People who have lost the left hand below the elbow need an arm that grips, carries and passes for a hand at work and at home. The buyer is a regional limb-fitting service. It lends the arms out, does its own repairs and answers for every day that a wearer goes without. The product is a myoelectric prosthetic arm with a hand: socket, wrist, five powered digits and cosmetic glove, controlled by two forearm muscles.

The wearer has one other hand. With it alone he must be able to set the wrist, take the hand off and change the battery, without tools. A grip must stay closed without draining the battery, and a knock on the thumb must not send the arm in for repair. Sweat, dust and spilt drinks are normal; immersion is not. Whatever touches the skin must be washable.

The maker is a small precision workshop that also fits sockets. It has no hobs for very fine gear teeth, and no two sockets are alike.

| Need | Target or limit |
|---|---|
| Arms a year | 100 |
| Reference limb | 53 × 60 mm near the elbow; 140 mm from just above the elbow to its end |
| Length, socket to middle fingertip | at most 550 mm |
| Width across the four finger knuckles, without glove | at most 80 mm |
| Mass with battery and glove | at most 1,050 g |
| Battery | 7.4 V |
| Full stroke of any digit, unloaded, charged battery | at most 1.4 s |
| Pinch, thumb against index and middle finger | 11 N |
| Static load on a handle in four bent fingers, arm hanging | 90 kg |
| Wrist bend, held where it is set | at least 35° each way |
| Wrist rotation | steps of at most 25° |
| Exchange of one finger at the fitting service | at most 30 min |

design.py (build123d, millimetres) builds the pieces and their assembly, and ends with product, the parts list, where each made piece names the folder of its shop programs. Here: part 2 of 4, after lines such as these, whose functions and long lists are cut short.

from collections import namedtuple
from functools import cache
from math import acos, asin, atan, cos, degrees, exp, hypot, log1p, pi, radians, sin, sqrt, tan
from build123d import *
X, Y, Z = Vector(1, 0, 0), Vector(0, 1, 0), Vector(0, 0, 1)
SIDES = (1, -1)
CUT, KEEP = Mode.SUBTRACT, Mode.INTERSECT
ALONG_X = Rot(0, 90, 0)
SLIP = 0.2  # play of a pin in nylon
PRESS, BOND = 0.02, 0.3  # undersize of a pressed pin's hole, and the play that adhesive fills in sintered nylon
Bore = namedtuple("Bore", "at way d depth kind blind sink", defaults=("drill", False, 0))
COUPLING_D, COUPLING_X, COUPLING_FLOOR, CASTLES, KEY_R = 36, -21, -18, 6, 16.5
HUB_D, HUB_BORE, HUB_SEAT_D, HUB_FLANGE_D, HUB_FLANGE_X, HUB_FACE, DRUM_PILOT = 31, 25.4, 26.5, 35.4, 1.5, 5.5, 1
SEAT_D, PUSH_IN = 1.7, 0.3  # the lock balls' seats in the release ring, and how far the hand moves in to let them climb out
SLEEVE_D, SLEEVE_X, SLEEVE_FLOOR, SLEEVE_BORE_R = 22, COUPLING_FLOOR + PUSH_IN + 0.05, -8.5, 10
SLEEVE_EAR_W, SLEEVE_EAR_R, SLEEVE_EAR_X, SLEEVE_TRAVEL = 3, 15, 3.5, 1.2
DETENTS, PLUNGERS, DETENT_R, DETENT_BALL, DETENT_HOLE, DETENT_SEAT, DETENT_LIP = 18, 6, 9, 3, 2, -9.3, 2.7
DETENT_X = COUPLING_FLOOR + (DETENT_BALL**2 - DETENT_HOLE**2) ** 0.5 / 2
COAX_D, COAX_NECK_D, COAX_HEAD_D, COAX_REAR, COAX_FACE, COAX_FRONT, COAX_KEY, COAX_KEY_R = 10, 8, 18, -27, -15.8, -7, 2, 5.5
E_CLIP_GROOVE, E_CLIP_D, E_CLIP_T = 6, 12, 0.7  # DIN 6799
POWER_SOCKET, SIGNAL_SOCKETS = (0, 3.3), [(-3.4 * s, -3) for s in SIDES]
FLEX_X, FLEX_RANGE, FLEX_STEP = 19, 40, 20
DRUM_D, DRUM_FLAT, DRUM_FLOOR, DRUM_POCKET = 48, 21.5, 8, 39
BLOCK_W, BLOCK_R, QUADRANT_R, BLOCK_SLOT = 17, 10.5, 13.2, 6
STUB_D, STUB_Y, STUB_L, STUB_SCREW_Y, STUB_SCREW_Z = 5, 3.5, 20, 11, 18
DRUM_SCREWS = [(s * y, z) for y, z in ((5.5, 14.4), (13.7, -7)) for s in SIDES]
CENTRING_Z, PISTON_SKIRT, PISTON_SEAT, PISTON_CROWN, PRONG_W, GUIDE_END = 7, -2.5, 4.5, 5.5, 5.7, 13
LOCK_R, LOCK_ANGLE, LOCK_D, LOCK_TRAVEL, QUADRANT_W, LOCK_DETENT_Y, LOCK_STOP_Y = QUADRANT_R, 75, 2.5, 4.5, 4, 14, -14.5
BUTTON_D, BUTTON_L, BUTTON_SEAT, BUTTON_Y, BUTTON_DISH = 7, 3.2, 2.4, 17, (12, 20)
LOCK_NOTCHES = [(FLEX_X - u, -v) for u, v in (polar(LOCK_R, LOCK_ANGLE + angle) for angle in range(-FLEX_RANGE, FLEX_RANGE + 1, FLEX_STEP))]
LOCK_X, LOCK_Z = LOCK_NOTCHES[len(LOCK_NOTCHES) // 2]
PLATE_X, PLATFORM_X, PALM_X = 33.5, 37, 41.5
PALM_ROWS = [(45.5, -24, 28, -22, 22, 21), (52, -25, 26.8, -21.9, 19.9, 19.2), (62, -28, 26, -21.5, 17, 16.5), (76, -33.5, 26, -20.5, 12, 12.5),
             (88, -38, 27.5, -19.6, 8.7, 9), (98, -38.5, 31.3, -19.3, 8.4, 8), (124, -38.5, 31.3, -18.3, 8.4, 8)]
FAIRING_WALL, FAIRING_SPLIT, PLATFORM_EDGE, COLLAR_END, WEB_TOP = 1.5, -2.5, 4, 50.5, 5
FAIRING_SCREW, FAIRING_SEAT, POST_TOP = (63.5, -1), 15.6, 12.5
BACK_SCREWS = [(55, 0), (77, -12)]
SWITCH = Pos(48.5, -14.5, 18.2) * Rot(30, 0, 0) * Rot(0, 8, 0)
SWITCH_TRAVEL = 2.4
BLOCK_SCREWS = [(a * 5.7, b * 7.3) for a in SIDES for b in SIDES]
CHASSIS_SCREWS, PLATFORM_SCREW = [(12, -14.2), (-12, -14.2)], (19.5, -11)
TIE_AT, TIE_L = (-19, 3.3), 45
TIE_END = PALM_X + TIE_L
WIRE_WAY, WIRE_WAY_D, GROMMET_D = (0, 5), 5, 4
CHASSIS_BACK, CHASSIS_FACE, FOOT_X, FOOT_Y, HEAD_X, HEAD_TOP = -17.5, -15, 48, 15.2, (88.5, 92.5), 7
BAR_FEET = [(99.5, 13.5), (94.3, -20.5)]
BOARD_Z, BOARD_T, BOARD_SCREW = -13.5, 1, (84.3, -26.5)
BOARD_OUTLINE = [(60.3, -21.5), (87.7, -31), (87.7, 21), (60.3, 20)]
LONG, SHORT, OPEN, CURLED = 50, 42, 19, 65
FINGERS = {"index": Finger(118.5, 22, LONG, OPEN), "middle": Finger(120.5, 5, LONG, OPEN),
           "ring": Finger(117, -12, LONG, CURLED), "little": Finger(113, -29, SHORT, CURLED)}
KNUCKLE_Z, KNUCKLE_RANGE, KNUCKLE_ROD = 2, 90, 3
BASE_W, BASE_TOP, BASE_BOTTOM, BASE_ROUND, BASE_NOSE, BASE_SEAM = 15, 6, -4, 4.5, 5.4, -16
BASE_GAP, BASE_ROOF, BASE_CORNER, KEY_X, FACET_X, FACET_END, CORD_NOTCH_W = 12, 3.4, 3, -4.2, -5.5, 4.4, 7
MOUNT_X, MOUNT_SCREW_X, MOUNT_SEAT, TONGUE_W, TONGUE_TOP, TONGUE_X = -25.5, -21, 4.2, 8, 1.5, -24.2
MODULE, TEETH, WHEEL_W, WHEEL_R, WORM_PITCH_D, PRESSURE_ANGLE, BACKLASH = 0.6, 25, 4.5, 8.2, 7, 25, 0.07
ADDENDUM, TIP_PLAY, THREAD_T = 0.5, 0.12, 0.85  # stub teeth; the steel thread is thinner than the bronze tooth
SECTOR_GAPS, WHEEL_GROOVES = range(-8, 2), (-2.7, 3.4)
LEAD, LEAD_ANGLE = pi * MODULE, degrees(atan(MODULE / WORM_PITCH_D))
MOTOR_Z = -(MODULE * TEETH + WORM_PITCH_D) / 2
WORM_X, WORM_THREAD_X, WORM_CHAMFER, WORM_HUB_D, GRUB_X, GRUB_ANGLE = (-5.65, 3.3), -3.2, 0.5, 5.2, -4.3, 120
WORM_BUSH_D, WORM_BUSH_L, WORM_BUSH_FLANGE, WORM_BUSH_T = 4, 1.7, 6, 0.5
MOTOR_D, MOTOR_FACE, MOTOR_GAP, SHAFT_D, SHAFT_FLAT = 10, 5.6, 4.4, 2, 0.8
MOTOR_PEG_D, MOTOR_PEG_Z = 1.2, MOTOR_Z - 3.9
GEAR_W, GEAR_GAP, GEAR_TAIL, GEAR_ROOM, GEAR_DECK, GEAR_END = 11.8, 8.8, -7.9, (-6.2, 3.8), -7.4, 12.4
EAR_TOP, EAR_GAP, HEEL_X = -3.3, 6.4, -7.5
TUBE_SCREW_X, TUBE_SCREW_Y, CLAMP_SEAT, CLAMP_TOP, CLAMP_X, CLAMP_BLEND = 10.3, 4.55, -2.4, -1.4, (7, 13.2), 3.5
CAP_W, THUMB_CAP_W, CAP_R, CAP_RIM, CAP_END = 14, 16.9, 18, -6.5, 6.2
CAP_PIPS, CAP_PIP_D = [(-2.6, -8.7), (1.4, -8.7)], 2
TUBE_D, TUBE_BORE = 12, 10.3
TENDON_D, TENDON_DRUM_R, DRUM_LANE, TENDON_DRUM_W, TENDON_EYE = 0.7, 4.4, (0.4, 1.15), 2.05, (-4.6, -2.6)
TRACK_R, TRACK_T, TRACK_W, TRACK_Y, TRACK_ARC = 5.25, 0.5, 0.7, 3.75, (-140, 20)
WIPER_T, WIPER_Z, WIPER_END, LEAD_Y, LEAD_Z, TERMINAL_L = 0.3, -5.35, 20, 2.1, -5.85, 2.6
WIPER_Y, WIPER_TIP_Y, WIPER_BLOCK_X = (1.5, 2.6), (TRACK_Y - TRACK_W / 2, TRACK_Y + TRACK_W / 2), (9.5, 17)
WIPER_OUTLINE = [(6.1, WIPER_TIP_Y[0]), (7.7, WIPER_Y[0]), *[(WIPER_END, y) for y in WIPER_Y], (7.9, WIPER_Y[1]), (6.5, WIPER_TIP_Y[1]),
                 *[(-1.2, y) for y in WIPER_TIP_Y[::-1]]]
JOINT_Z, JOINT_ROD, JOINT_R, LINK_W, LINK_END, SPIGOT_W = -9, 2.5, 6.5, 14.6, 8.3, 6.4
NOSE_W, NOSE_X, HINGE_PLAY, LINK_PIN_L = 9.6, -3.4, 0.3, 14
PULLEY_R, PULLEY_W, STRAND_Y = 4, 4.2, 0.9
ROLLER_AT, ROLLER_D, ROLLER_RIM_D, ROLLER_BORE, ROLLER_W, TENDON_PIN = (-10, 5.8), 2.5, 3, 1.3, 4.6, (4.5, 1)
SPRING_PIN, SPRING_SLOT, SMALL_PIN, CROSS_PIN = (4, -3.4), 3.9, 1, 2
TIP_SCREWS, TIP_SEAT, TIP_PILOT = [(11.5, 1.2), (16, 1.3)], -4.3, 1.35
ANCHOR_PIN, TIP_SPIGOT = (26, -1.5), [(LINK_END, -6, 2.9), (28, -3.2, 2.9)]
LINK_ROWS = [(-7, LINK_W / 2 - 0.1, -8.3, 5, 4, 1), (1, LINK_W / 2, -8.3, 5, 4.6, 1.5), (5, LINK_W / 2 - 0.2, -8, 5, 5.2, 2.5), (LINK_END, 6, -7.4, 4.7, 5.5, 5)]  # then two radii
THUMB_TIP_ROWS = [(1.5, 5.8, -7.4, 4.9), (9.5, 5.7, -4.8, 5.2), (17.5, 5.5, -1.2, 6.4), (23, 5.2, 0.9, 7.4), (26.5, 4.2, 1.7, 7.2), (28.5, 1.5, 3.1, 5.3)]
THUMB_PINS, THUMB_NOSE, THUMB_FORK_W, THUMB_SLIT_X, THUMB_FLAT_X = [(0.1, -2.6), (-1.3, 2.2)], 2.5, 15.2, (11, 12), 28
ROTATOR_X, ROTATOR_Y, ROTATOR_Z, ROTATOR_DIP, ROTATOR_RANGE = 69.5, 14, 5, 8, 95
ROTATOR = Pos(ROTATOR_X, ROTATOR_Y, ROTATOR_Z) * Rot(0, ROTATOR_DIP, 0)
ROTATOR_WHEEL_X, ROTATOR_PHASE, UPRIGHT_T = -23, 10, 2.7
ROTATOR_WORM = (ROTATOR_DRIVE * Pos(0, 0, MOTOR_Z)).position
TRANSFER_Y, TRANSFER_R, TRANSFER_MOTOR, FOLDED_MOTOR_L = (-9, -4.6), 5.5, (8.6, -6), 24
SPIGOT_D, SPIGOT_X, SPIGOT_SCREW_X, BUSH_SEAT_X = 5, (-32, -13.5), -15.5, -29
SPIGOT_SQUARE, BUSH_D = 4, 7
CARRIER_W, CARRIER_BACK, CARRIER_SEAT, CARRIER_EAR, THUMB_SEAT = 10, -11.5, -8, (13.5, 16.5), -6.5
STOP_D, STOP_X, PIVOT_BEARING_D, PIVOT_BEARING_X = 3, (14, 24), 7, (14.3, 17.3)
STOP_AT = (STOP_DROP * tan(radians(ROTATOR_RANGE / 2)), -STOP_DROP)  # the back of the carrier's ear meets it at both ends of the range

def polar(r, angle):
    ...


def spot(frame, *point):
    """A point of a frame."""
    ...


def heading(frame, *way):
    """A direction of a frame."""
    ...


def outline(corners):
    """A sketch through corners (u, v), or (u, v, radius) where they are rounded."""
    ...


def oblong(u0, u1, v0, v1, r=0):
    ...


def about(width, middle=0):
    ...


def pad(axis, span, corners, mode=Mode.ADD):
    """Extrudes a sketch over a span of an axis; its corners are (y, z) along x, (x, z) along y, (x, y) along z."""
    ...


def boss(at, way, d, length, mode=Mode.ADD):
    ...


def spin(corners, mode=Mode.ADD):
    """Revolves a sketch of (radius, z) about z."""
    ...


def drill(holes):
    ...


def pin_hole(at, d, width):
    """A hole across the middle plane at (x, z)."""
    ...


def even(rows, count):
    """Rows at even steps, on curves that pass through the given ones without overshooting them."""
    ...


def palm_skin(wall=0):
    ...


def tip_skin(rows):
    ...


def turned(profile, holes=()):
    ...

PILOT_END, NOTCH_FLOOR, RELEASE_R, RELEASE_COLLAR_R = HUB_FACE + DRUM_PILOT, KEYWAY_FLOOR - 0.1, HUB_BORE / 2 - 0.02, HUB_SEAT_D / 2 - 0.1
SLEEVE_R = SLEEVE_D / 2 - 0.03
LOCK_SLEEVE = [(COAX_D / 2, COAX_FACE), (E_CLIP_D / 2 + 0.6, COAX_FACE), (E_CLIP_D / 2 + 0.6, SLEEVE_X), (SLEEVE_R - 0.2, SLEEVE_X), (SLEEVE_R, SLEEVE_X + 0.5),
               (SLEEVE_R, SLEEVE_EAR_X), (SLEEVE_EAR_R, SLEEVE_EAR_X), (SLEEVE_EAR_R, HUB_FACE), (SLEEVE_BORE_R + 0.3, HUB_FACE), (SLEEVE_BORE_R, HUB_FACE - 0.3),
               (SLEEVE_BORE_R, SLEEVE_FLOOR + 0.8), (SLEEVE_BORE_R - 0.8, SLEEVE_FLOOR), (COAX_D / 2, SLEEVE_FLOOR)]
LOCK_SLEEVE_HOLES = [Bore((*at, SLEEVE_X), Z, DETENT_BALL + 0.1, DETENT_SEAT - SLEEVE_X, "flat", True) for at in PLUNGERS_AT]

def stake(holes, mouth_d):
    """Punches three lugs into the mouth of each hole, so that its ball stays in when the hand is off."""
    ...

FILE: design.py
def make_lock_sleeve(staked=True):
    # Two ears in the hub's keyways pass the detents' torque to the hand; the seated balls' centres lie 0.8 inside their bores
    with BuildPart() as sleeve:
        spin(LOCK_SLEEVE)
        with BuildSketch(Plane.XY.offset(SLEEVE_EAR_X)):
            Circle(SLEEVE_EAR_R + 1)
            Circle(SLEEVE_R, mode=CUT)
            Rectangle(3 * SLEEVE_EAR_R, SLEEVE_EAR_W, mode=CUT)
        extrude(amount=HUB_FACE - SLEEVE_EAR_X, mode=CUT)
        drill(LOCK_SLEEVE_HOLES)
        if staked:
            stake(LOCK_SLEEVE_HOLES, DETENT_LIP)
    return sleeve.part


def make_coaxial_plug():
    # It goes into the coupling from behind, and a clip in front keeps it. Its head has a JST EH socket for the battery and two JST SH for the electrodes
    neck, head, groove, collar = COAX_NECK_D / 2 - 0.03, COAX_HEAD_D / 2, E_CLIP_GROOVE / 2, (COUPLING_FLOOR + E_CLIP_T + 0.05, COAX_FACE - PUSH_IN - 0.15)
    with BuildPart() as plug:
        spin([(0, COAX_REAR), (head, COAX_REAR, 0.5), (head, COUPLING_X), (neck, COUPLING_X), (neck, COUPLING_FLOOR), (groove, COUPLING_FLOOR), (groove, collar[0]),
              (neck, collar[0]), (neck, collar[1], 0.3), (2.5, collar[1]), (2.5, -12.7), (1.5, -12.7), (1.5, -9.2), (0, -9.2)])
        pad("z", (COUPLING_X, COUPLING_FLOOR - 0.2), oblong(0, COAX_KEY_R, *about(COAX_KEY), 0.8))  # key
        for (y, z), (wide, high, deep) in ((POWER_SOCKET, (7.2, 4, 4.5)), *[(at, (4.2, 3, 2.5)) for at in SIGNAL_SOCKETS]):
            pad("z", (COAX_REAR, COAX_REAR + deep), oblong(*about(high, -z), *about(wide, y)), CUT)
    return plug.part


def make_coaxial_socket():
    r = COAX_D / 2 - 0.03
    return turned([(2.55, COAX_FACE), (r, COAX_FACE), (r, COAX_FRONT), (0, COAX_FRONT), (0, -8.7), (1.55, -8.7), (1.55, -12.2), (2.55, -12.2)])


# Flexion wrist

DRUM_NOSE = PLATE_X - 0.1
DRUM_BLANK = [(0, GUIDE_END), (SLEEVE_BORE_R, GUIDE_END), (SLEEVE_BORE_R, PILOT_END), (HUB_SEAT_D / 2, PILOT_END), (HUB_SEAT_D / 2, HUB_FACE),
              (DRUM_D / 2 - 1, HUB_FACE), (DRUM_D / 2, HUB_FACE + 1), (DRUM_D / 2, DRUM_NOSE), (0, DRUM_NOSE)]
LOCK_PLUNGER_D, LOCK_PLUNGER_L, LOCK_PLUNGER_X, LOCK_STOP_X = 4, 4, LOCK_X - LOCK_D / 2 - 0.2, LOCK_X - 4.6
BOLT_HOLES = [Bore((LOCK_X, s * DRUM_FLAT, LOCK_Z), Y * -s, LOCK_D, DRUM_FLAT + BLOCK_W / 2, "ream") for s in SIDES]
FLEXION_HOUSING_HOLES = [*[Bore((HUB_FACE, y, z), X, 2.7, DRUM_FLOOR - HUB_FACE) for y, z in DRUM_SCREWS],
                         *[Bore((DRUM_NOSE, y, z), -X, 4.8, DRUM_NOSE - DRUM_FLOOR, "flat", True) for y, z in DRUM_SCREWS if abs(y) > BLOCK_W / 2],
                         Bore((FLEX_X, -DRUM_D / 2, 0), Y, STUB_D, DRUM_D, "ream", sink=STUB_D + 0.6),
                         *[Bore((FLEX_X, s * STUB_SCREW_Y, DRUM_FLAT), -Z, 4.2, DRUM_FLAT - STUB_SCREW_Z, "flat", True) for s in SIDES],
                         *[Bore((FLEX_X, s * STUB_SCREW_Y, STUB_SCREW_Z), -Z, 2.2, STUB_SCREW_Z - 1) for s in SIDES],
                         *[Bore((LOCK_X, s * DRUM_D / 2, LOCK_Z), Y * -s, d, DRUM_D / 2 - y, "flat", True) for d, y in (BUTTON_DISH, (BUTTON_D + 0.3, BUTTON_Y)) for s in SIDES],
                         Bore((HUB_FACE, LOCK_DETENT_Y, LOCK_Z), X, 4.8, LOCK_PLUNGER_X - LOCK_PLUNGER_L - HUB_FACE, "flat", True),
                         Bore((HUB_FACE, LOCK_DETENT_Y, LOCK_Z), X, LOCK_PLUNGER_D, LOCK_PLUNGER_X - HUB_FACE + 0.2, "ream", True),
                         Bore((HUB_FACE, LOCK_STOP_Y, LOCK_Z), X, 2.7, LOCK_STOP_X - HUB_FACE, "flat", True),
                         Bore((LOCK_STOP_X, LOCK_STOP_Y, LOCK_Z), X, 1.6, LOCK_X - LOCK_STOP_X - 0.8, "tap")]
LOCK_BED_W = BLOCK_W + 5.4


def make_flexion_housing(drilled=True):
    c, s = polar(1, FLEX_RANGE)
    apex = FLEX_X + (PLATE_X - FLEX_X) / c  # the wrist plate stops on the two slopes
    eaves, half, bed = apex - DRUM_FLAT * s / c, BLOCK_W / 2 + 0.1, (LOCK_Z + 0.25, LOCK_Z + 5.6)
    with BuildPart() as housing:
        add(ALONG_X * turned(DRUM_BLANK))
        pad("y", about(DRUM_D + 2), [(0, -DRUM_FLAT), (eaves, -DRUM_FLAT), (apex, 0, 15), (eaves, DRUM_FLAT), (0, DRUM_FLAT)], KEEP)
        pad("x", (FLEX_X - 1, PLATE_X), oblong(-half, half, *about(DRUM_POCKET), 2.6), CUT)
        # Two steps bed the lock bolt along its whole length, and two ribs carry the piston's bore on between the block's cheeks
        pad("x", (GUIDE_END, PLATE_X), oblong(-half, half, bed[0], DRUM_POCKET / 2, 2.6), CUT)
        pad("x", (GUIDE_END, PLATE_X), oblong(*about(LOCK_BED_W), *bed, 2.6), CUT)
        pad("x", (LOCK_X - LOCK_D / 2 + 0.05, PLATE_X), oblong(*about(LOCK_BED_W), -QUADRANT_R - 0.12, bed[1], 2.6), CUT)
        for side in SIDES:
            pad("x", (DRUM_FLOOR, GUIDE_END), oblong(side * PRONG_W / 2, side * half, bed[0], DRUM_POCKET / 2, 2.6), CUT)
            pad("x", (DRUM_FLOOR, GUIDE_END), oblong(side * PRONG_W / 2, side * LOCK_BED_W / 2, *bed, 2.6), CUT)
        pad("x", (HUB_FACE, DRUM_FLOOR), oblong(-half, half, *about(19), 2.6), CUT)
        drill([*FLEXION_HOUSING_HOLES, *BOLT_HOLES] * drilled)
    return housing.part


NOTCH_HOLES = [pin_hole(at, LOCK_D + 0.05, BLOCK_W) for at in LOCK_NOTCHES]
FLEXION_BLOCK_HOLES = [Bore((FLEX_X, -BLOCK_W / 2, 0), Y, STUB_D, BLOCK_W, "ream", sink=STUB_D + 0.6),
                       *[Bore((FLEX_X, -BLOCK_W / 2, s * CENTRING_Z), Y, 2 - PRESS, BLOCK_W, "ream") for s in SIDES],
                       *[Bore((PLATE_X, y, z), -X, 2.5, 5.5, "tap", True) for y, z in BLOCK_SCREWS],
                       Bore((PLATE_X, *WIRE_WAY), -X, WIRE_WAY_D, PLATE_X - FLEX_X - 6)]
QUADRANT_GAP, QUADRANT_GAP_X = BLOCK_W - 2 * QUADRANT_W, FLEX_X - 4.2


def make_flexion_block(notched=True):
    # The bolt lies half in a notch of both quadrants, whose teeth are 2 thick and 4 wide. Loaded at their tips, they bend with 160 MPa at 20 N m,
    # and with 450 at the 56 N m of the rated 883 N at full flexion; hardened, they yield at 1,000 or more
    rear = FLEX_X - QUADRANT_R
    with BuildPart() as block:
        boss((FLEX_X, -BLOCK_W / 2, 0), Y, 2 * QUADRANT_R, BLOCK_W)
        split(bisect_by=Plane.XY, keep=Keep.BOTTOM)
        pad("y", about(BLOCK_W), [(rear, 0), (FLEX_X, -BLOCK_R), (PLATE_X, -BLOCK_R), (PLATE_X, BLOCK_R), (rear, BLOCK_R, BLOCK_R)])
        pad("y", about(QUADRANT_GAP), [(0, BLOCK_R), (0, -DRUM_FLAT), (PLATE_X, -DRUM_FLAT), (PLATE_X, -BLOCK_R), (QUADRANT_GAP_X, -BLOCK_R), (QUADRANT_GAP_X, BLOCK_R)], CUT)
        pad("x", (rear, FLEX_X + 1.5), oblong(*about(BLOCK_SLOT), *about(3 * BLOCK_R)), CUT)  # room for the piston's prongs and the lead
        pad("x", (rear, FLEX_X + 6), oblong(*about(BLOCK_SLOT), *about(17.6), 2.6), CUT)
        drill(FLEXION_BLOCK_HOLES + NOTCH_HOLES * notched)
    return block.part


PISTON_R, PRONG_END = SLEEVE_BORE_R - 0.08, FLEX_X - 1
CENTRING_PISTON = [(PISTON_R - 0.8, PISTON_SKIRT), (PISTON_R - 0.3, PISTON_SKIRT), (PISTON_R, PISTON_SKIRT + 0.3), (PISTON_R, PRONG_END - 2.5),
                   (CENTRING_Z + 0.8, PRONG_END), (4.5, PRONG_END), (4.5, PISTON_SEAT), (PISTON_R - 0.8, PISTON_SEAT)]


def make_centring_piston():
    # It is guided over 15 to 18. Its prongs press on the block's two pins with 65 N: 0.38 N m after friction, against 0.31 from the gloved hand
    with BuildPart() as piston:
        spin(CENTRING_PISTON)
        for s in SIDES:
            pad("z", (PISTON_CROWN, PRONG_END), oblong(*about(2 * PISTON_R), s * PRONG_W / 2, s * PISTON_R), CUT)
    return piston.part


def shaft(d, z0, z1, edge=0.3):
    return [(0, z0), (d / 2 - edge, z0), (d / 2, z0 + edge), (d / 2, z1 - edge), (d / 2 - edge, z1), (0, z1)]


STUB_PIN = shaft(STUB_D - 0.03, 0, STUB_L)
STUB_PIN_HOLES = [Bore((STUB_D / 2, 0, STUB_SCREW_Y - STUB_Y), -X, 2, STUB_D, "tap")]


def make_stub_pin():
    return turned(STUB_PIN, STUB_PIN_HOLES)


# The lock bolt's z is the arm's y, as it lies when locked; its x points to the wrist's axis
BOLT_R, BOLT_ENDS = LOCK_D / 2 - 0.02, (-BUTTON_Y - BUTTON_SEAT - LOCK_TRAVEL, BUTTON_Y + BUTTON_SEAT)
BOLT_GROOVES = [(*about(DETENT_HOLE, LOCK_DETENT_Y - shift), BOLT_R - 0.45) for shift in (LOCK_TRAVEL, 0)]
BOLT_FLATS, BOLT_FLAT_X = [(y - LOCK_TRAVEL - 0.3, y - 0.2) for y in (-BLOCK_W / 2, QUADRANT_GAP / 2)], -0.15
BOLT_GUIDE, BOLT_GUIDE_X = about(LOCK_TRAVEL + 2.2, LOCK_STOP_Y - LOCK_TRAVEL / 2), 0.5
LOCK_BOLT = shaft(2 * BOLT_R, *BOLT_ENDS)
LOCK_BOLT[3:3] = [p for z0, z1, r in BOLT_GROOVES for p in ((BOLT_R, z0), (r, z0), (r, z1), (BOLT_R, z1))]
LOCK_BUTTON = [(LOCK_D / 2, 0), (BUTTON_D / 2, 0), (BUTTON_D / 2, BUTTON_L - 0.6), (BUTTON_D / 2 - 0.6, BUTTON_L), (0, BUTTON_L), (0, BUTTON_SEAT), (LOCK_D / 2, BUTTON_SEAT)]
LOCK_BALL_X = LOCK_X - BOLT_R - (DETENT_X - COUPLING_FLOOR)


def make_lock_bolt():
    # Pushed from the little finger's side, its two flats let the quadrants pass; pushed from the thumb's side, it locks them
    with BuildPart() as bolt:
        spin(LOCK_BOLT)
        for flat in BOLT_FLATS:
            pad("z", flat, oblong(BOLT_FLAT_X, LOCK_D, *about(2 * LOCK_D)), CUT)
        # The stop screw over a third flat keeps those two facing the quadrants
        guide = Rot(0, 0, LOCK_ANGLE) * (Plane.YZ.offset(-BOLT_GUIDE_X) * outline(oblong(*about(2 * LOCK_D), *BOLT_GUIDE)))
        extrude(guide, amount=LOCK_D, dir=polar(-1, LOCK_ANGLE), mode=CUT)
    return bolt.part


def make_lock_button():
    return turned(LOCK_BUTTON)


def make_lock_plunger():
    r, bore, seat = LOCK_PLUNGER_D / 2 + 0.015, DETENT_BALL / 2 + 0.03, -LOCK_PLUNGER_L
    return turned([(0, seat - 1), (2.3, seat - 1), (2.3, seat), (r, seat), (r, -0.3), (r - 0.3, 0), (bore - 0.2, 0), (bore, -0.5), (bore, seat), (0, seat)])


# Palm

WRIST_PLATE_HOLES = [*[Bore((PLATFORM_X, y, z), -X, 2.7, PLATFORM_X - PLATE_X, sink=5.7) for y, z in BLOCK_SCREWS],
                     *[Bore((PLATE_X, y, z), X, 3.2, PLATFORM_X - PLATE_X, sink=6.8) for y, z in (*CHASSIS_SCREWS, TIE_AT, PLATFORM_SCREW)],
                     Bore((PLATFORM_X, *WIRE_WAY), -X, GROMMET_D, PLATFORM_X - PLATE_X)]


def make_wrist_plate():
    with BuildPart() as plate:
        pad("x", (PLATE_X, PLATFORM_X), oblong(*PALM_ROWS[0][1:]))
        drill(WRIST_PLATE_HOLES)
    return plate.part


TROUGH_X, TRANSFER_SCREW = ROTATOR_WORM.X - TRANSFER_R, (sum(TRANSFER_Y) / 2, ROTATOR_WORM.Z)
UPRIGHTS = [(GEAR_ROOM[0] - UPRIGHT_T, GEAR_ROOM[0]), (GEAR_ROOM[1], MOTOR_FACE)]
PLATFORM_HOLES = [*[Bore((PLATFORM_X, y, z), X, 3.2, PALM_X - PLATFORM_X) for y, z in (*CHASSIS_SCREWS, TIE_AT)],
                  Bore((PLATFORM_X, *PLATFORM_SCREW), X, 3, PALM_X - PLATFORM_X, "tap"),
                  Bore((PLATFORM_X, *TRANSFER_SCREW), X, 2.2, TROUGH_X - PLATFORM_X, sink=4.6),
                  Bore(ROTATOR_WORM - Y * UPRIGHTS[0][0], -Y, WORM_BUSH_D, MOTOR_FACE - UPRIGHTS[0][0], "ream"),
                  Bore(spot(ROTATOR, BUSH_SEAT_X + 1.5, 0, 0), heading(ROTATOR, -X), 8.5, 1.5, "flat", True),
                  Bore(spot(ROTATOR, BUSH_SEAT_X, 0, 0), heading(ROTATOR, -X), BUSH_D, 4.5, "ream")]


def make_platform():
    _, y0, y1, z0, z1, r = PALM_ROWS[0]
    step, (x, _, z) = FAIRING_WALL + 0.5, ROTATOR_WORM
    with BuildPart() as platform:
        pad("x", (PLATFORM_X, PALM_X), oblong(y0, y1, z0, z1, r))
        pad("x", (PLATFORM_X, PALM_X), oblong(PLATFORM_EDGE + 0.5, y1 + 1, FAIRING_SPLIT + 0.6, z1 + 1), KEEP)
        pad("x", (PLATFORM_X, PALM_X), oblong(y0 + step, y1 - step, z0 + step, z1 - step, r - step))
        pad("x", (TROUGH_X, PALM_X), oblong(y0 - 3, ROTATOR_Y - GEAR_ROOM[0], *about(2 * TRANSFER_R + 0.2, z), 1.6), CUT)
        pad("x", (PLATFORM_X, PALM_X), oblong(*about(WIRE_WAY_D, WIRE_WAY[0]), z, WIRE_WAY[1] + WIRE_WAY_D / 2, 2.4), CUT)
        for wall in UPRIGHTS:  # the worm's housing
            pad("y", [ROTATOR_Y - u for u in wall], [(TROUGH_X, z - 3.5), (x + 3.5, z - 3.5), (x + 3.5, z + 3.5), (TROUGH_X, z + 3.5)])
        drill(PLATFORM_HOLES)
    return platform.part


CARRIER_PIN_X = CARRIER_EAR[0] - 0.6
CHASSIS_HOLES = [*[Bore((PALM_X, y, z), X, 3, FOOT_X - PALM_X, "tap") for y, z in CHASSIS_SCREWS],
                 *[Bore((x, y, CHASSIS_BACK), Z, 3.2, CHASSIS_FACE - CHASSIS_BACK, sink=6.8) for x, y in BAR_FEET],
                 *[Bore((x, y, CHASSIS_BACK), Z, 2.5, CHASSIS_FACE - CHASSIS_BACK, "tap") for x, y in BACK_SCREWS],
                 *[Bore((x, y, CHASSIS_BACK), Z, d, BOARD_Z - CHASSIS_BACK, "tap") for (x, y), d in ((FAIRING_SCREW, 2.5), (BOARD_SCREW, 2))],
                 Bore((sum(HEAD_X) / 2, 8.5, HEAD_TOP), -Z, 2, 2.5, "tap", True),
                 Bore(spot(ROTATOR, 23.6, 0, 0), heading(ROTATOR, -X), 3 - PRESS, 5, "ream"),
                 Bore(spot(ROTATOR, STOP_X[1] + 0.5, *STOP_AT), heading(ROTATOR, -X), STOP_D, 5, "ream")]


def make_chassis():
    # The back plate
    with BuildPart() as chassis:
        pad("z", (CHASSIS_BACK, CHASSIS_FACE), [(PALM_X, -12), (FOOT_X, -12), (FOOT_X, -9.4, 2.6), (53, -9.4, 6), (57, -7.5, 6), (69, -7.5, 5), (80, -29.5, 3),
                                               (90, -29.5, 3), (99, -24, 3), (99, -16, 2), (93, -12, 4), (93, 5, 4), (104, 9, 2), (104, 19, 2), (85, 19),
                                               (70, 9.4, 6), (FOOT_X, 9.4, 2.6), (FOOT_X, 12), (PALM_X, 12)])
        pad("x", (PALM_X, FOOT_X), [(-FOOT_Y, CHASSIS_BACK, 3.2), (FOOT_Y, CHASSIS_BACK, 3.2), (FOOT_Y, -10.5), (-FOOT_Y, -10.5)])
        pad("x", HEAD_X, [(6, CHASSIS_BACK), (19, CHASSIS_BACK), (19, -14, 3.1), (24.2, -9), (24.2, HEAD_TOP), (6, HEAD_TOP)])
        for at in (FAIRING_SCREW, BOARD_SCREW):
            boss((*at, CHASSIS_FACE), Z, 5, BOARD_Z - CHASSIS_FACE)
        drill(CHASSIS_HOLES)
    return chassis.part


def base_section(y=0, z=0):
    y0, y1 = about(BASE_W, y)
    return [(y0, z + BASE_BOTTOM), (y1, z + BASE_BOTTOM), (y1, z + BASE_TOP, BASE_ROUND), (y0, z + BASE_TOP, BASE_ROUND)]


KNUCKLE_BAR_HOLES = [*[Bore((f.x + MOUNT_SCREW_X, f.y, KNUCKLE_Z + BASE_TOP), -Z, 6.2, BASE_TOP - MOUNT_SEAT, "flat", True) for f in FINGERS.values()],
                     *[Bore((f.x + MOUNT_SCREW_X, f.y, KNUCKLE_Z + MOUNT_SEAT), -Z, 3.2, MOUNT_SEAT - TONGUE_TOP) for f in FINGERS.values()],
                     *[Bore((x, y, CHASSIS_FACE), Z, 3, 6.5, "tap", True) for x, y in BAR_FEET],
                     Bore((TIE_END, *TIE_AT), X, 3, 6.8, "tap", True)]
BAR_CORNERS = [(FINGERS[name].x + MOUNT_X, FINGERS[name].y + s * BASE_W / 2, r) for name, s, r in (("index", 1, BASE_CORNER), ("index", -1, 2), ("little", -1, BASE_CORNER))]


def make_knuckle_bar():
    row, under = list(FINGERS.values()), KNUCKLE_Z + BASE_BOTTOM
    with BuildPart() as bar:
        for f in row:
            pad("x", (f.x + MOUNT_X, f.x + BASE_SEAM), base_section(f.y, KNUCKLE_Z))
        outer, inner, last = BAR_CORNERS
        pad("z", (under, KNUCKLE_Z + BASE_TOP), [outer, inner, (row[1].x + MOUNT_X, inner[1]), (last[0], 0), last, (row[1].x, last[1]), (row[1].x, outer[1])], KEEP)
        for a, b in zip(row, row[1:]):
            span, y = (max(a.x, b.x) + MOUNT_X, min(a.x, b.x) + BASE_SEAM), (a.y + b.y) / 2
            pad("x", span, oblong(*about(6, y), under, KNUCKLE_Z + 3.8))
        # The tie rod pulls on this lug, so that a carried load doesn't bend the chassis
        pad("x", (TIE_END, TIE_END + 9), oblong(TIE_AT[0] - 4.1, TIE_AT[0] + 3.2, under, TIE_AT[1] + 2.5))
        for x, y in BAR_FEET:
            pad("z", (CHASSIS_FACE, under), oblong(*about(5.4, x), *about(8, y)))
        for f in row:
            y0, y1 = about(TONGUE_W + 0.06, f.y)
            end = f.x + TONGUE_X - 0.1
            pad("z", (under, KNUCKLE_Z + TONGUE_TOP), [(end, y0, 2.5), (f.x, y0), (f.x, y1), (end, y1, 2.5)], CUT)
        drill(KNUCKLE_BAR_HOLES)
    return bar.part


def palm_shell():
    add(palm_skin())
    add(palm_skin(FAIRING_WALL), mode=CUT)


def make_palm_fairing():
    ring, little = FINGERS["ring"], FINGERS["little"]
    ring_x, little_x, edge = ring.x + MOUNT_X - 0.3, little.x + MOUNT_X - 0.3, PLATFORM_EDGE - 0.2
    plan = [(30, -45), (little_x, -45), (little_x, -22.3), (96, -22.3), (96, -18.7), (ring_x, -18.7), (ring_x, -5.3), (99, -5.3), (99, -1.7),
            (73, -1.7, 8), (67, 1.8, 3), (58, 1.8, 10), (52, edge, 10), (30, edge)]
    with BuildPart() as fairing:
        palm_shell()
        pad("z", (FAIRING_SPLIT + 0.1, 30), plan, KEEP)
        boss((*FAIRING_SCREW, POST_TOP), Z, 5.6, 3.7)
        boss((*FAIRING_SCREW, FAIRING_SEAT), Z, 4.9, 4, CUT)
        boss((*FAIRING_SCREW, POST_TOP), Z, 2.8, 4, CUT)
        inward = heading(SWITCH, -Z)
        extrude(SWITCH * Pos(0, 0, -1.6) * outline(oblong(*about(8), *about(13), 1)), amount=1.4, dir=inward)
        extrude(SWITCH * Pos(0, 0, -1.2) * outline(oblong(*about(6.4), *about(11.4), 0.6)), amount=3, dir=-inward, mode=CUT)
        extrude(SWITCH * outline(oblong(*about(4), *about(4.4 + SWITCH_TRAVEL))), amount=4, dir=inward, mode=CUT)
    return fairing.part


BACK_SEAT = CHASSIS_BACK - 1.2


def make_back_fairing():
    row = list(FINGERS.values())
    plan = [(30, 40), (30, -45)]
    for f, (below, above) in zip(row[::-1], ((16, 8.5), (8.5, 8.5), (8.5, 8.5), (8.5, 18))):  # one scallop for each knuckle
        plan += [(f.x - 2, f.y - below), (f.x + 2, f.y - 5, 5), (f.x + 2, f.y + 5, 5), (f.x - 2, f.y + above)]
    with BuildPart() as webs:
        for a, b in zip(row, row[1:]):
            pad("y", about(1.4, (a.y + b.y) / 2), [(max(a.x, b.x) + BASE_SEAM, -25), (min(a.x, b.x) - 2.5, -25), (min(a.x, b.x) - 2.5, WEB_TOP, 1), (max(a.x, b.x) + BASE_SEAM, WEB_TOP)])
        for at in BACK_SCREWS:
            boss((*at, CHASSIS_BACK), -Z, 8, 6)
        add(palm_skin(FAIRING_WALL / 2), mode=KEEP)
    with BuildPart() as fairing:
        palm_shell()
        pad("z", (-30, FAIRING_SPLIT), plan, KEEP)
        pad("y", (ROTATOR_Y + 1, 40), [(COLLAR_END, 0), (58, -5.5, 6), (90, -6, 40), (125, -11), (125, 0)], CUT)  # room for the thumb in the key grip
        add(webs.part)
        for at in BACK_SCREWS:
            boss((*at, CHASSIS_BACK), -Z, 2.8, 6, CUT)
            boss((*at, BACK_SEAT), -Z, 5.2, 6, CUT)
    return fairing.part


def make_thumb_collar():
    with BuildPart() as collar:
        palm_shell()
        pad("x", (PALM_X, COLLAR_END), oblong(PLATFORM_EDGE, 35, FAIRING_SPLIT + 0.1, 30), KEEP)
    return collar.part


POST_L = POST_TOP - BOARD_Z - BOARD_T


def make_spacer(d, flats, length):
    with BuildPart() as spacer:
        with BuildSketch():
            RegularPolygon(flats / 2, 6, major_radius=False)
        extrude(amount=length)
        boss((0, 0, 0), -Z, d, 2 * d)
        boss((0, 0, length), -Z, d, 3 * d, CUT)
    return spacer.part


BOARD_HOLES = [(FAIRING_SCREW, 2.7), (BOARD_SCREW, 2.2)]


def make_control_board():
    with BuildPart() as board:
        pad("z", (0, BOARD_T), BOARD_OUTLINE)
        for at, d in BOARD_HOLES:
            boss((*at, 0), Z, d, BOARD_T, CUT)
    return board.part


def make_switch():
    with BuildPart() as switch:
        pad("z", (-6.5, -3), oblong(*about(5.5), *about(11)))
        pad("z", (-5, -3), oblong(*about(3.7), *about(4 + SWITCH_TRAVEL)), CUT)
    return switch.part


def make_switch_slider():
    with BuildPart() as slider:
        pad("z", (-4.95, -0.2), oblong(*about(3.6), *about(4)))
        for y in (-1, 0, 1):
            pad("z", (-0.5, 0), oblong(*about(4), *about(0.4, y)), CUT)
    return slider.part


# Worm drives

WORM_R, WORM_ROOT_R, THROAT_R = WORM_PITCH_D / 2 + ADDENDUM, WORM_PITCH_D / 2 - ADDENDUM - TIP_PLAY, WORM_PITCH_D / 2 - ADDENDUM
FLANK_SLOPE, TOOTH_ANGLE = tan(radians(PRESSURE_ANGLE)), 360 / TEETH


def meshing_point(reach, z, side):
    """Radius and angle on the wheel of what a flank of the worm touches, at a reach from the worm's axis and z off the wheel's middle."""
    r, pitch_r, depth = hypot(reach, z), MODULE * TEETH / 2, reach - WORM_PITCH_D / 2
    along = side * ((THREAD_T + BACKLASH) / 2 - (r - WORM_PITCH_D / 2) * FLANK_SLOPE) + MODULE / 2 * asin(z / r)
    contact = depth / (side * FLANK_SLOPE * reach / r + MODULE / 2 * z / r**2)
    return hypot(pitch_r - depth, contact), degrees(atan(contact / (pitch_r - depth)) + (along - contact) / pitch_r)

def tooth_gap():
    """The room that the worm's thread sweeps in the wheel, on the x axis."""
    sections = []
    for z in [k * (WHEEL_W + 0.2) / 6 for k in range(-3, 4)]:
        tip, end, floor = sqrt(WORM_R**2 - z**2), THROAT_R - 0.2, -MOTOR_Z - sqrt((WORM_R + TIP_PLAY) ** 2 - z**2)
        flanks = [[meshing_point(reach, z, s) for reach in (tip, (tip + end) / 2, end)] for s in SIDES]
        a, b = [[(*polar(*point), z) for point in ((floor, flank[0][1]), *flank)] for flank in flanks]
        sections.append(Wire([Edge.make_line(*a[:2]), Edge.make_three_point_arc(*a[1:]), Edge.make_line(a[3], b[3]),
                              Edge.make_three_point_arc(*b[:0:-1]), Edge.make_line(b[1], b[0]), Edge.make_line(b[0], a[0])]))
    return Solid.make_loft(sections)


def throated_wheel(gaps):
    # The throat wraps the worm, so that the flanks bear on lines across the whole face, mostly on two teeth at once
    gap = tooth_gap()
    with BuildPart() as wheel:
        Cylinder(WHEEL_R, WHEEL_W)
        Torus(-MOTOR_Z, THROAT_R, mode=CUT)
        for k in gaps:
            add(Rot(0, 0, (k + 0.5) * TOOTH_ANGLE) * gap, mode=CUT)
    return wheel.part


WHEEL_BLANK = oblong(KNUCKLE_ROD / 2, WHEEL_R, *about(WHEEL_W))
WORM_WHEEL_HOLES = [Bore((*TENDON_EYE, WHEEL_W / 2), -Z, 1, WHEEL_W)]


def make_worm_wheel():
    # At the stall the flanks are pressed with 350 to 490 MPa. The step keys the wheel into the slot of the digit's base, both ways round
    teeth = throated_wheel(SECTOR_GAPS)
    with BuildPart() as wheel:
        add(teeth)
        pad("z", about(WHEEL_W + 2), [(-9, 0), (-5.7, 0), (-5.7, BASE_ROOF), (KEY_X, BASE_ROOF), (KEY_X, 4.7), (WHEEL_GROOVES[1], 4.7), (WHEEL_GROOVES[1], FACET_END),
                                     (9, FACET_END), (9, 9), (-9, 9)], CUT)
        for x in WHEEL_GROOVES:
            pad("z", about(WHEEL_W + 2), oblong(*about(1.1, x), FACET_END - 0.3, 9), CUT)
        Hole(KNUCKLE_ROD / 2)
        drill(WORM_WHEEL_HOLES)
    return wheel.part


WORM_ROOT_W = LEAD - THREAD_T - 2 * (ADDENDUM + TIP_PLAY) * FLANK_SLOPE
WORM_BORE = SHAFT_D + 0.03  # slides onto the shaft; retaining compound wicks in through the set screw's hole
WORM_BLANK = [(WORM_BORE / 2, WORM_X[0]), (WORM_HUB_D / 2, WORM_X[0]), (WORM_HUB_D / 2, WORM_THREAD_X), (WORM_R, WORM_THREAD_X + WORM_CHAMFER),
              (WORM_R, WORM_X[1] - WORM_CHAMFER), (WORM_HUB_D / 2, WORM_X[1]), (WORM_BORE / 2, WORM_X[1])]
GRUB_WAY = Vector(*polar(1, GRUB_ANGLE))
WORM_HOLES = [Bore(GRUB_WAY * WORM_HUB_D / 2 + Z * GRUB_X, -GRUB_WAY, 1.6, 2, "tap")]


def make_worm():
    start, mouth = -2 * LEAD, WORM_ROOT_W / 2 + (WORM_R + 0.2 - WORM_ROOT_R) * FLANK_SLOPE
    gap = Plane.XZ * outline([(WORM_ROOT_R, start - WORM_ROOT_W / 2), (WORM_R + 0.2, start - mouth), (WORM_R + 0.2, start + mouth), (WORM_ROOT_R, start + WORM_ROOT_W / 2)])
    groove = Solid.sweep(gap, Edge.make_helix(LEAD, LEAD, WORM_PITCH_D / 2, (0, 0, start)), is_frenet=True)
    with BuildPart() as worm:
        spin(WORM_BLANK)
        for turn in range(5):
            add(Pos(0, 0, (turn - 0.25) * LEAD) * Rot(0, 0, -90) * groove, mode=CUT)
        drill(WORM_HOLES)
    return worm.part


WORM_BUSH_BORE, WORM_BUSH_R = SHAFT_D + 0.03, WORM_BUSH_D / 2 + 0.015
WORM_BUSH = [(WORM_BUSH_BORE / 2, -WORM_BUSH_T), (WORM_BUSH_FLANGE / 2, -WORM_BUSH_T), (WORM_BUSH_FLANGE / 2, 0), (WORM_BUSH_R, 0), (WORM_BUSH_R, WORM_BUSH_L - 0.3),
             (WORM_BUSH_R - 0.15, WORM_BUSH_L), (WORM_BUSH_BORE / 2, WORM_BUSH_L)]


def make_worm_bush():
    # One at each end of the worm leads the mesh's forces into the housing, so that the gearhead gives torque only.
    # At the stall its bore bears 76 N (17 MPa) and its flange 131 N (7 MPa)
    return turned(WORM_BUSH)


def outer_ring(d, flange_d, race, x0, seat, x1):
    """The flanged ring of a ball bearing, with its shields."""
    shield, (a, b) = d / 2 - 0.6, about(0.9, (x0 + x1) / 2)
    return turned([(shield, x0), (d / 2, x0), (d / 2, seat), (flange_d / 2, seat), (flange_d / 2, x1), (shield, x1), (shield, x1 - 0.2), (race + 0.03, x1 - 0.2),
                   (race + 0.03, b), (race + 0.33, b), (race + 0.33, a), (race + 0.03, a), (race + 0.03, x0 + 0.2), (shield, x0 + 0.2)])


def inner_ring(d, race, x0, x1):
    a, b = about(0.84, (x0 + x1) / 2)
    return turned([(d / 2, x0), (race, x0), (race, a), (race + 0.3, a), (race + 0.3, b), (race, b), (race, x1), (d / 2, x1)])


def gearmotor(length):
    rear = length - MOTOR_GAP
    with BuildPart() as motor:
        boss((MOTOR_FACE, 0, MOTOR_Z), X, MOTOR_D, 16)  # planetary head
        boss((MOTOR_FACE, 0, MOTOR_Z), X, MOTOR_D - 0.1, rear - MOTOR_FACE)
        boss((MOTOR_FACE, 0, MOTOR_PEG_Z), -X, MOTOR_PEG_D, 1.5)  # clocks the terminals and takes the head's reaction of 0.14 N m
        boss((MOTOR_FACE, 0, MOTOR_Z), X, SHAFT_D + 0.04, 4.2, CUT)
        for s in SIDES:
            pad("x", (rear - TERMINAL_L, rear), oblong(*about(1, s * LEAD_Y), -7, LEAD_Z + 0.1))  # terminals
    return motor.part


def make_gearmotor():
    return gearmotor(LONG)


def make_short_gearmotor():
    return gearmotor(SHORT)


def make_output_shaft():
    with BuildPart() as output:
        spin(shaft(SHAFT_D, GEAR_TAIL, MOTOR_FACE + 4.15, 0.2))
        extrude(Rot(0, 0, GRUB_ANGLE) * Pos(0, 0, GRUB_X) * outline(oblong(SHAFT_FLAT, 2, -1, 1)), amount=1.2, both=True, mode=CUT)
    return output.part


# Digits

def knuckle_fork(length):
    """Hollows a base for the gear housing and slots it for the wheel."""
    y0, y1 = about(BASE_GAP)
    pad("z", (-10, BASE_ROOF), [(-length, y0, 2.1), (10, y0), (10, y1), (-length, y1, 2.1)], CUT)
    pad("z", (0, 15), oblong(KEY_X, 10, *about(WHEEL_W + 0.06)), CUT)


KNUCKLE_HOLES = [Bore((0, s * BASE_W / 2, 0), Y * -s, KNUCKLE_ROD - PRESS, BASE_W, "ream", sink=KNUCKLE_ROD + 0.9) for s in SIDES]
DIGIT_BASE_HOLES = [KNUCKLE_HOLES[1], Bore((MOUNT_SCREW_X, 0, BASE_BOTTOM), Z, 3, TONGUE_TOP - BASE_BOTTOM, "tap")]


def make_digit_base():
    y0, y1 = about(TONGUE_W)
    with BuildPart() as base:
        pad("x", (BASE_SEAM, BASE_NOSE), base_section())
        pad("y", about(BASE_W), [(BASE_SEAM, BASE_BOTTOM), (BASE_NOSE, BASE_BOTTOM, 4), (BASE_NOSE, FACET_END, 1), (FACET_X, BASE_TOP), (BASE_SEAM, BASE_TOP)], KEEP)
        pad("z", (BASE_BOTTOM, BASE_TOP), oblong(MOUNT_X, BASE_NOSE, *about(BASE_W), BASE_CORNER), KEEP)
        pad("z", (BASE_BOTTOM, TONGUE_TOP), [(TONGUE_X, y0, 2.6), (BASE_SEAM, y0), (BASE_SEAM, y1), (TONGUE_X, y1, 2.6)])
        knuckle_fork(13)
        pad("z", (0, BASE_TOP), oblong(TENDON_DRUM_R - 0.3, 10, *about(CORD_NOTCH_W)), CUT)  # lets the closed finger's cord pass
        drill(DIGIT_BASE_HOLES)
    return base.part


GEAR_HOUSING_HOLES = [Bore((0, GEAR_W / 2, 0), -Y, KNUCKLE_ROD + 0.03, GEAR_W, "ream"),
                      Bore((GEAR_END, 0, MOTOR_Z), -X, MOTOR_D + 0.1, GEAR_END - MOTOR_FACE, "flat", True),
                      Bore((MOTOR_FACE, 0, MOTOR_Z), -X, WORM_BUSH_D, MOTOR_FACE - GEAR_TAIL, "ream"),
                      Bore((MOTOR_FACE, 0, MOTOR_PEG_Z), -X, MOTOR_PEG_D + 0.05, MOTOR_FACE - GEAR_ROOM[1]),
                      *[Bore((TUBE_SCREW_X, s * TUBE_SCREW_Y, EAR_TOP), -Z, 1.6, 2.7, "tap", True) for s in SIDES],
                      *[Bore((x, GEAR_W / 2, z), -Y, CAP_PIP_D, GEAR_W) for x, z in CAP_PIPS]]


def make_gear_housing():
    # The heels of its cheeks meet the base's roof when the digit is straight, and their fronts when it is closed
    half, eye = GEAR_W / 2, BASE_ROOF - 0.2
    with BuildPart() as housing:
        pad("x", (GEAR_TAIL, GEAR_ROOM[1]), [(-half, 4), (-half, MOTOR_Z + 0.5), (-3, MOTOR_Z - 3.4), (3, MOTOR_Z - 3.4), (half, MOTOR_Z + 0.5), (half, 4)])
        pad("x", (GEAR_ROOM[1], GEAR_END), [(-half, 4), (-half, MOTOR_Z - half, half), (half, MOTOR_Z - half, half), (half, 4)])
        pad("y", about(GEAR_W), [(GEAR_TAIL, -18), (GEAR_END, -18), (GEAR_END, EAR_TOP), (8.2, EAR_TOP), (8.2, -6.4, 1.6), (BASE_ROOF, -6.4, 1.6), (eye, -0.5),
                                (eye, eye, eye), (-1, eye), (HEEL_X, BASE_ROOF - 0.03), (HEEL_X, 1), (-eye, -2.5, 2.1), (-eye, GEAR_DECK, 2.1), (GEAR_TAIL, GEAR_DECK)], KEEP)
        pad("z", (GEAR_DECK, 5), oblong(GEAR_TAIL - 2, 8.2, *about(GEAR_GAP), 1.55), CUT)
        pad("x", (GEAR_TAIL, GEAR_END), oblong(*about(EAR_GAP), GEAR_DECK, 5), CUT)
        pad("z", (-18, GEAR_DECK), oblong(*GEAR_ROOM, *about(GEAR_GAP), 1.05), CUT)
        drill(GEAR_HOUSING_HOLES)
    return housing.part


def hood(width):
    """A cover over the back of a gear housing, round about the knuckle."""
    inner = GEAR_W / 2 + 0.1
    for half, depth, mode in ((width / 2, CAP_R, Mode.ADD), (inner, inner - MOTOR_Z, CUT)):
        section = [(-half, 0), (-half, -depth, half - 1), (half, -depth, half - 1), (half, 0)]
        pad("x", (0, CAP_END), section, mode)
        revolve(Plane.YZ * outline(section), Axis.Y, 85, mode=mode)
    for s in SIDES:  # pips that snap into the housing
        for x, z in CAP_PIPS:
            pip = Solid.make_cylinder(CAP_PIP_D / 2 - 0.05, 0.7, Plane((x, s * (inner + 0.2), z), z_dir=Y * -s))
            add(pip.split(Plane((x, s * inner, z + CAP_PIP_D / 2), z_dir=(0, s, -0.4))))


def make_knuckle_cap():
    with BuildPart() as cap:
        hood(CAP_W)
        split(bisect_by=Plane.XY.offset(CAP_RIM), keep=Keep.BOTTOM)
    return cap.part


def make_thumb_cap():
    # Its skirts run between the thumb's base and the perforated cover
    with BuildPart() as cap:
        hood(THUMB_CAP_W)
        pad("y", about(THUMB_CAP_W), [(-6, CAP_RIM), (CAP_END, CAP_RIM), (CAP_END, 3, 4), (0, 7.5, 4), (-6, 0)])
        pad("y", about(THUMB_CAP_W + 1), [(-20, CAP_RIM - 0.5), (-14, CAP_RIM - 0.5), (-6, 0), (-20, 0)], CUT)
        pad("y", about(BASE_W + 0.3), oblong(-20, 10, CAP_RIM, 10), CUT)
        for s in SIDES:  # seam between hood and skirt
            pad("y", about(0.6, s * THUMB_CAP_W / 2), oblong(-20, 10, CAP_RIM - 1.3, CAP_RIM - 0.8), CUT)
    return cap.part


DRUM_LIP_R = TENDON_DRUM_R + TENDON_D / 2
TENDON_DRUM = [(1.55, 0), (DRUM_LIP_R, 0), (DRUM_LIP_R, DRUM_LANE[0]), *[(TENDON_DRUM_R, z) for z in DRUM_LANE], (TRACK_R, DRUM_LANE[1]), (TRACK_R, TENDON_DRUM_W), (1.55, TENDON_DRUM_W)]


def make_tendon_drum():
    # It insulates the contact track, and its lip keeps the cord off the wheel's teeth; its flat lies under the roof of the base
    with BuildPart() as drum:
        spin(TENDON_DRUM)
        pad("z", (0, 3), oblong(-6, 6, BASE_ROOF - 0.05, 6), CUT)
    return drum.part


def make_contact_track():
    with BuildPart() as track:
        revolve(Rot(0, 0, TRACK_ARC[0]) * (Plane.XZ * outline(oblong(TRACK_R, TRACK_R + TRACK_T, *about(TRACK_W)))), Axis.Z, TRACK_ARC[1] - TRACK_ARC[0])
    return track.part


def make_wiper():
    # Its free 9.5 are bent 0.4 by the track: 0.3 N, at a strain of 0.2%
    with BuildPart() as wiper:
        pad("z", about(WIPER_T), WIPER_OUTLINE)
    return wiper.part


def make_wiper_block():
    # It sits on the gearhead between the housing's ears and spaces the wipers, which are soldered in the open before the tube goes on
    (x0, x1), seat = WIPER_BLOCK_X, WIPER_Z - WIPER_T
    with BuildPart() as block:
        pad("z", (GEAR_DECK + 0.2, seat), oblong(x0, x1, *about(2 * WIPER_Y[1])))
        pad("z", (GEAR_DECK + 0.2, seat), oblong(x0, GEAR_END - 0.1, *about(EAR_GAP - 0.1)))
        pad("z", (seat, WIPER_Z), oblong(x0, x1, *about(2 * WIPER_Y[0])))
        boss((x0, 0, MOTOR_Z), X, MOTOR_D + 0.04, x1 - x0, CUT)
    return block.part


def sleeve(length, ridge, ridge_end, nose):
    """A digit's first segment: a clamp over the gear housing, which blends into a tube over the motor and a ridge over its leads."""
    half, inner, neck = CAP_W / 2, GEAR_W / 2 + 0.1, TUBE_BORE / 2
    clamp = [(-half, CLAMP_TOP, 2.5), (-half, -CAP_R, half - 1), (half, -CAP_R, half - 1), (half, CLAMP_TOP, 2.5)]
    blend = [(-neck, ridge - 0.4, 4.6), (-neck, MOTOR_Z - 5.6, 5), (neck, MOTOR_Z - 5.6, 5), (neck, ridge - 0.4, 4.6)]
    boss((CLAMP_X[1], 0, MOTOR_Z), X, TUBE_D, length)
    pad("x", (CLAMP_X[1], ridge_end), [(-5.5, MOTOR_Z + 2), (5.5, MOTOR_Z + 2), (3.6, ridge, 2.3), (-3.6, ridge, 2.3)])
    pad("x", (length - 8.5, length + 7), oblong(*about(TUBE_D), MOTOR_Z, JOINT_Z + 5))
    pad("y", about(CAP_W), [(0, 0), (0, -CAP_R), *[(length + u, JOINT_Z + w, *r) for u, w, *r in nose]], KEEP)
    pad("x", CLAMP_X, clamp)
    loft([Plane.YZ.offset(CLAMP_X[1] + x) * outline(section) for x, section in ((0, clamp), (CLAMP_BLEND, blend))])
    pad("x", (0, 8.3), oblong(*about(CAP_W), -5, 0), CUT)
    pad("x", (0, GEAR_END), [(-inner, EAR_TOP), (-inner, MOTOR_Z - inner, inner), (inner, MOTOR_Z - inner, inner), (inner, EAR_TOP)], CUT)
    for s in SIDES:
        pad("z", (CLAMP_SEAT, 0), oblong(TUBE_SCREW_X - 4, TUBE_SCREW_X + 1.8, s * (TUBE_SCREW_Y - 1.8), s * CAP_W, 1.7), CUT)  # recess for the screw's head
        boss((TUBE_SCREW_X, s * TUBE_SCREW_Y, EAR_TOP), Z, 1.8, 2, CUT)


def motor_room(length, ridge):
    end = length - MOTOR_GAP + 0.2
    boss((0, 0, MOTOR_Z), X, TUBE_BORE, end, CUT)
    pad("x", (0, end), [(-3.6, -8), (3.6, -8), (2.9, ridge - 0.85, 1), (-2.9, ridge - 0.85, 1)], CUT)


def finger_tube_holes(length):
    return [pin_hole((length + u, JOINT_Z + w), d, TUBE_D)
            for (u, w), d in (((0, 0), JOINT_ROD + SLIP), (ROLLER_AT, SMALL_PIN - PRESS), (SPRING_PIN, SMALL_PIN - PRESS))]


def finger_tube(length):
    # The tendon pin rests on the nose when the finger is straight
    ridge, (u, w), rest, half = -3.2, ROLLER_AT, TENDON_PIN[1] - CROSS_PIN / 2 - 0.1, NOSE_W / 2
    nose = [(-6, -9), (-1, -8.05), (JOINT_R - 0.1, -5.2, 5), (JOINT_R - 0.1, rest), (3.3, rest), (3.3, 3, 2.9), (-6, 3), (u + 1, 4), (u - 2, 4), (u - 2, 9)]
    with BuildPart() as tube:
        sleeve(length, ridge, length - 7, nose)
        for s in SIDES:  # narrows the nose for the link's cheeks, and domes it
            pad("y", (s * half, s * TUBE_D), [(length + x, JOINT_Z + z) for x, z in ((NOSE_X, -9), (8, -9), (8, 5), (NOSE_X - 0.8, 5), (NOSE_X, 0))], CUT)
            revolve(Pos(length, 0, JOINT_Z - 0.8) * Rot(0, -25, 0) * outline([(2, s * (half + 0.05)), (7.15, s * (half + 0.05), 2.4), (7.15, s), (12, s), (12, s * 7), (2, s * 7)]),
                    Axis((length, 0, JOINT_Z - 0.8), Y), 112, mode=CUT)
        pad("y", about(8), [(length + u - 2.6, -7), (length + u + 1.5, -7), (length + u + 1.5, JOINT_Z + w + 1.5, 1.4), (length + u - 1.5, JOINT_Z + w + 1.5, 1.4)])
        motor_room(length, ridge)
        pad("y", about(ROLLER_W + 0.4), oblong(length + u - 2.7, length - 5, -7, 0), CUT)
        drill(finger_tube_holes(length))
        pad("y", about(PULLEY_W + HINGE_PLAY), [(length + x, JOINT_Z + z) for x, z in ((-6, 9), (-6, -2.5), (-2.5, -2.5), (1.3, -5), (1.3, -9), (8, -9), (8, 9))], CUT)
    return tube.part


def make_finger_tube():
    return finger_tube(LONG)


def make_short_finger_tube():
    return finger_tube(SHORT)


THUMB_TUBE_HOLES = [pin_hole((LONG + u, JOINT_Z + w), CROSS_PIN - PRESS, TUBE_D) for u, w in THUMB_PINS]
THUMB_TIP_HOLES = [pin_hole(at, CROSS_PIN + SLIP, THUMB_FORK_W) for at in THUMB_PINS]


def make_thumb_tube():
    ridge, end = -4.1, THUMB_NOSE
    with BuildPart() as tube:
        sleeve(LONG, ridge, LONG + end, [(-8.5, -9), (-2.5, -8.05), (end, -7), (end, 4.8), (-9.5, 4.8), (-9.5, 9)])
        pad("y", about(TUBE_D), [(THUMB_FLAT_X, MOTOR_Z), (LONG - 8, MOTOR_Z), (LONG - 8, -6.5), (THUMB_FLAT_X, -6.5, 4)])  # flat side panels
        pad("x", THUMB_SLIT_X, oblong(*about(8), -CAP_R - 1, MOTOR_Z), CUT)
        motor_room(LONG, ridge)
        drill(THUMB_TUBE_HOLES)
    return tube.part


def make_thumb_tip():
    half = THUMB_FORK_W / 2
    with BuildPart() as tip:
        pad("y", about(THUMB_FORK_W + 2), [(-9, -6.8, 5), (11.5, -2.4), (11.5, 3.2), (-9, 4.8, 5)])
        pad("z", about(20), [(-10.5, -half), (3, -half, 8), (10.5, -3.5), (10.5, 3.5), (3, half, 8), (-10.5, half)], KEEP)
        add(tip_skin(THUMB_TIP_ROWS))
        pad("y", about(TUBE_D + 0.3), oblong(-10.5, THUMB_NOSE + 0.1, -9, 9), CUT)
        drill(THUMB_TIP_HOLES)
    return tip.part


MIDDLE_LINK_HOLES = [pin_hole((0, 0), JOINT_ROD - PRESS, LINK_W), pin_hole(TENDON_PIN, CROSS_PIN - PRESS, LINK_W), pin_hole(ANCHOR_PIN, SMALL_PIN - PRESS, SPIGOT_W),
                     *[pin_hole(at, TIP_PILOT - PRESS, SPIGOT_W) for at in TIP_SCREWS]]
FINGERTIP_HOLES = [hole for x, z in TIP_SCREWS for hole in (pin_hole((x, z), 1.6 + SLIP, LINK_W), Bore((x, TIP_SEAT, z), -Y, 3.5, 3))]


def tip_spigot(play, mode):
    loft([Plane.YZ.offset(x - s * play) * outline(oblong(*about(SPIGOT_W + 2 * play), z0 - play, z1 + play, 1.6)) for s, (x, z0, z1) in zip(SIDES, TIP_SPIGOT)], mode=mode)


def make_middle_link():
    # The cord winds on a pulley sector, so that it runs level above the motor and has an arm of 4.35 at every bend.
    # 30 N on the pad puts 260 N on the joint rod: 22 MPa in the link's cheeks, and 20 in the tube's prongs
    eye = -NOSE_X - HINGE_PLAY
    with BuildPart() as link:
        add(Solid.make_loft([(Plane.YZ.offset(x) * outline([(-half, z0, back), (half, z0, back), (half, z1, front), (-half, z1, front)])).outer_wire()
                             for x, half, z0, z1, back, front in even(LINK_ROWS, 9)]))
        pad("y", about(LINK_W + 2), [(-6.6, -6, 5.2), (1, -6, 2), (4, -9), (12, -9), (12, 5.5), (4, 5.5), (2, 4.6), (-6.6, 4.6, 5.2)], KEEP)
        pad("y", about(NOSE_W + HINGE_PLAY), [(-8, -9), (3.6, -9), (3.6, -7), (JOINT_R + 0.4, -4.6, 5), (JOINT_R + 0.4, 0.3), (5.5, 6), (-8, 6)], CUT)
        pad("y", about(TUBE_D + HINGE_PLAY), [(-8, -9), (-eye, -9), (-eye, eye, eye), (3.9, eye), (5, 6), (-8, 6)], CUT)
        pad("y", about(PULLEY_W), oblong(0, LINK_END, -0.8, 2.8))
        revolve(Rot(0, -100, 0) * outline(oblong(0, PULLEY_R, *about(PULLEY_W))), Axis.Y, 100)
        pad("y", about(2 * STRAND_Y + TENDON_D), oblong(*about(CROSS_PIN + 2 * TENDON_D, TENDON_PIN[0]), -2, 4), CUT)  # the cord is tied round the pin here
        tip_spigot(0, Mode.ADD)
        # The slot is open at the back and the end, so that the spring is hooked on before the tip goes over it
        pad("y", about(SPRING_SLOT), [(0, -9), (30, -9), (30, 0.8), (0, -1.3)], CUT)
        drill(MIDDLE_LINK_HOLES)
    return link.part
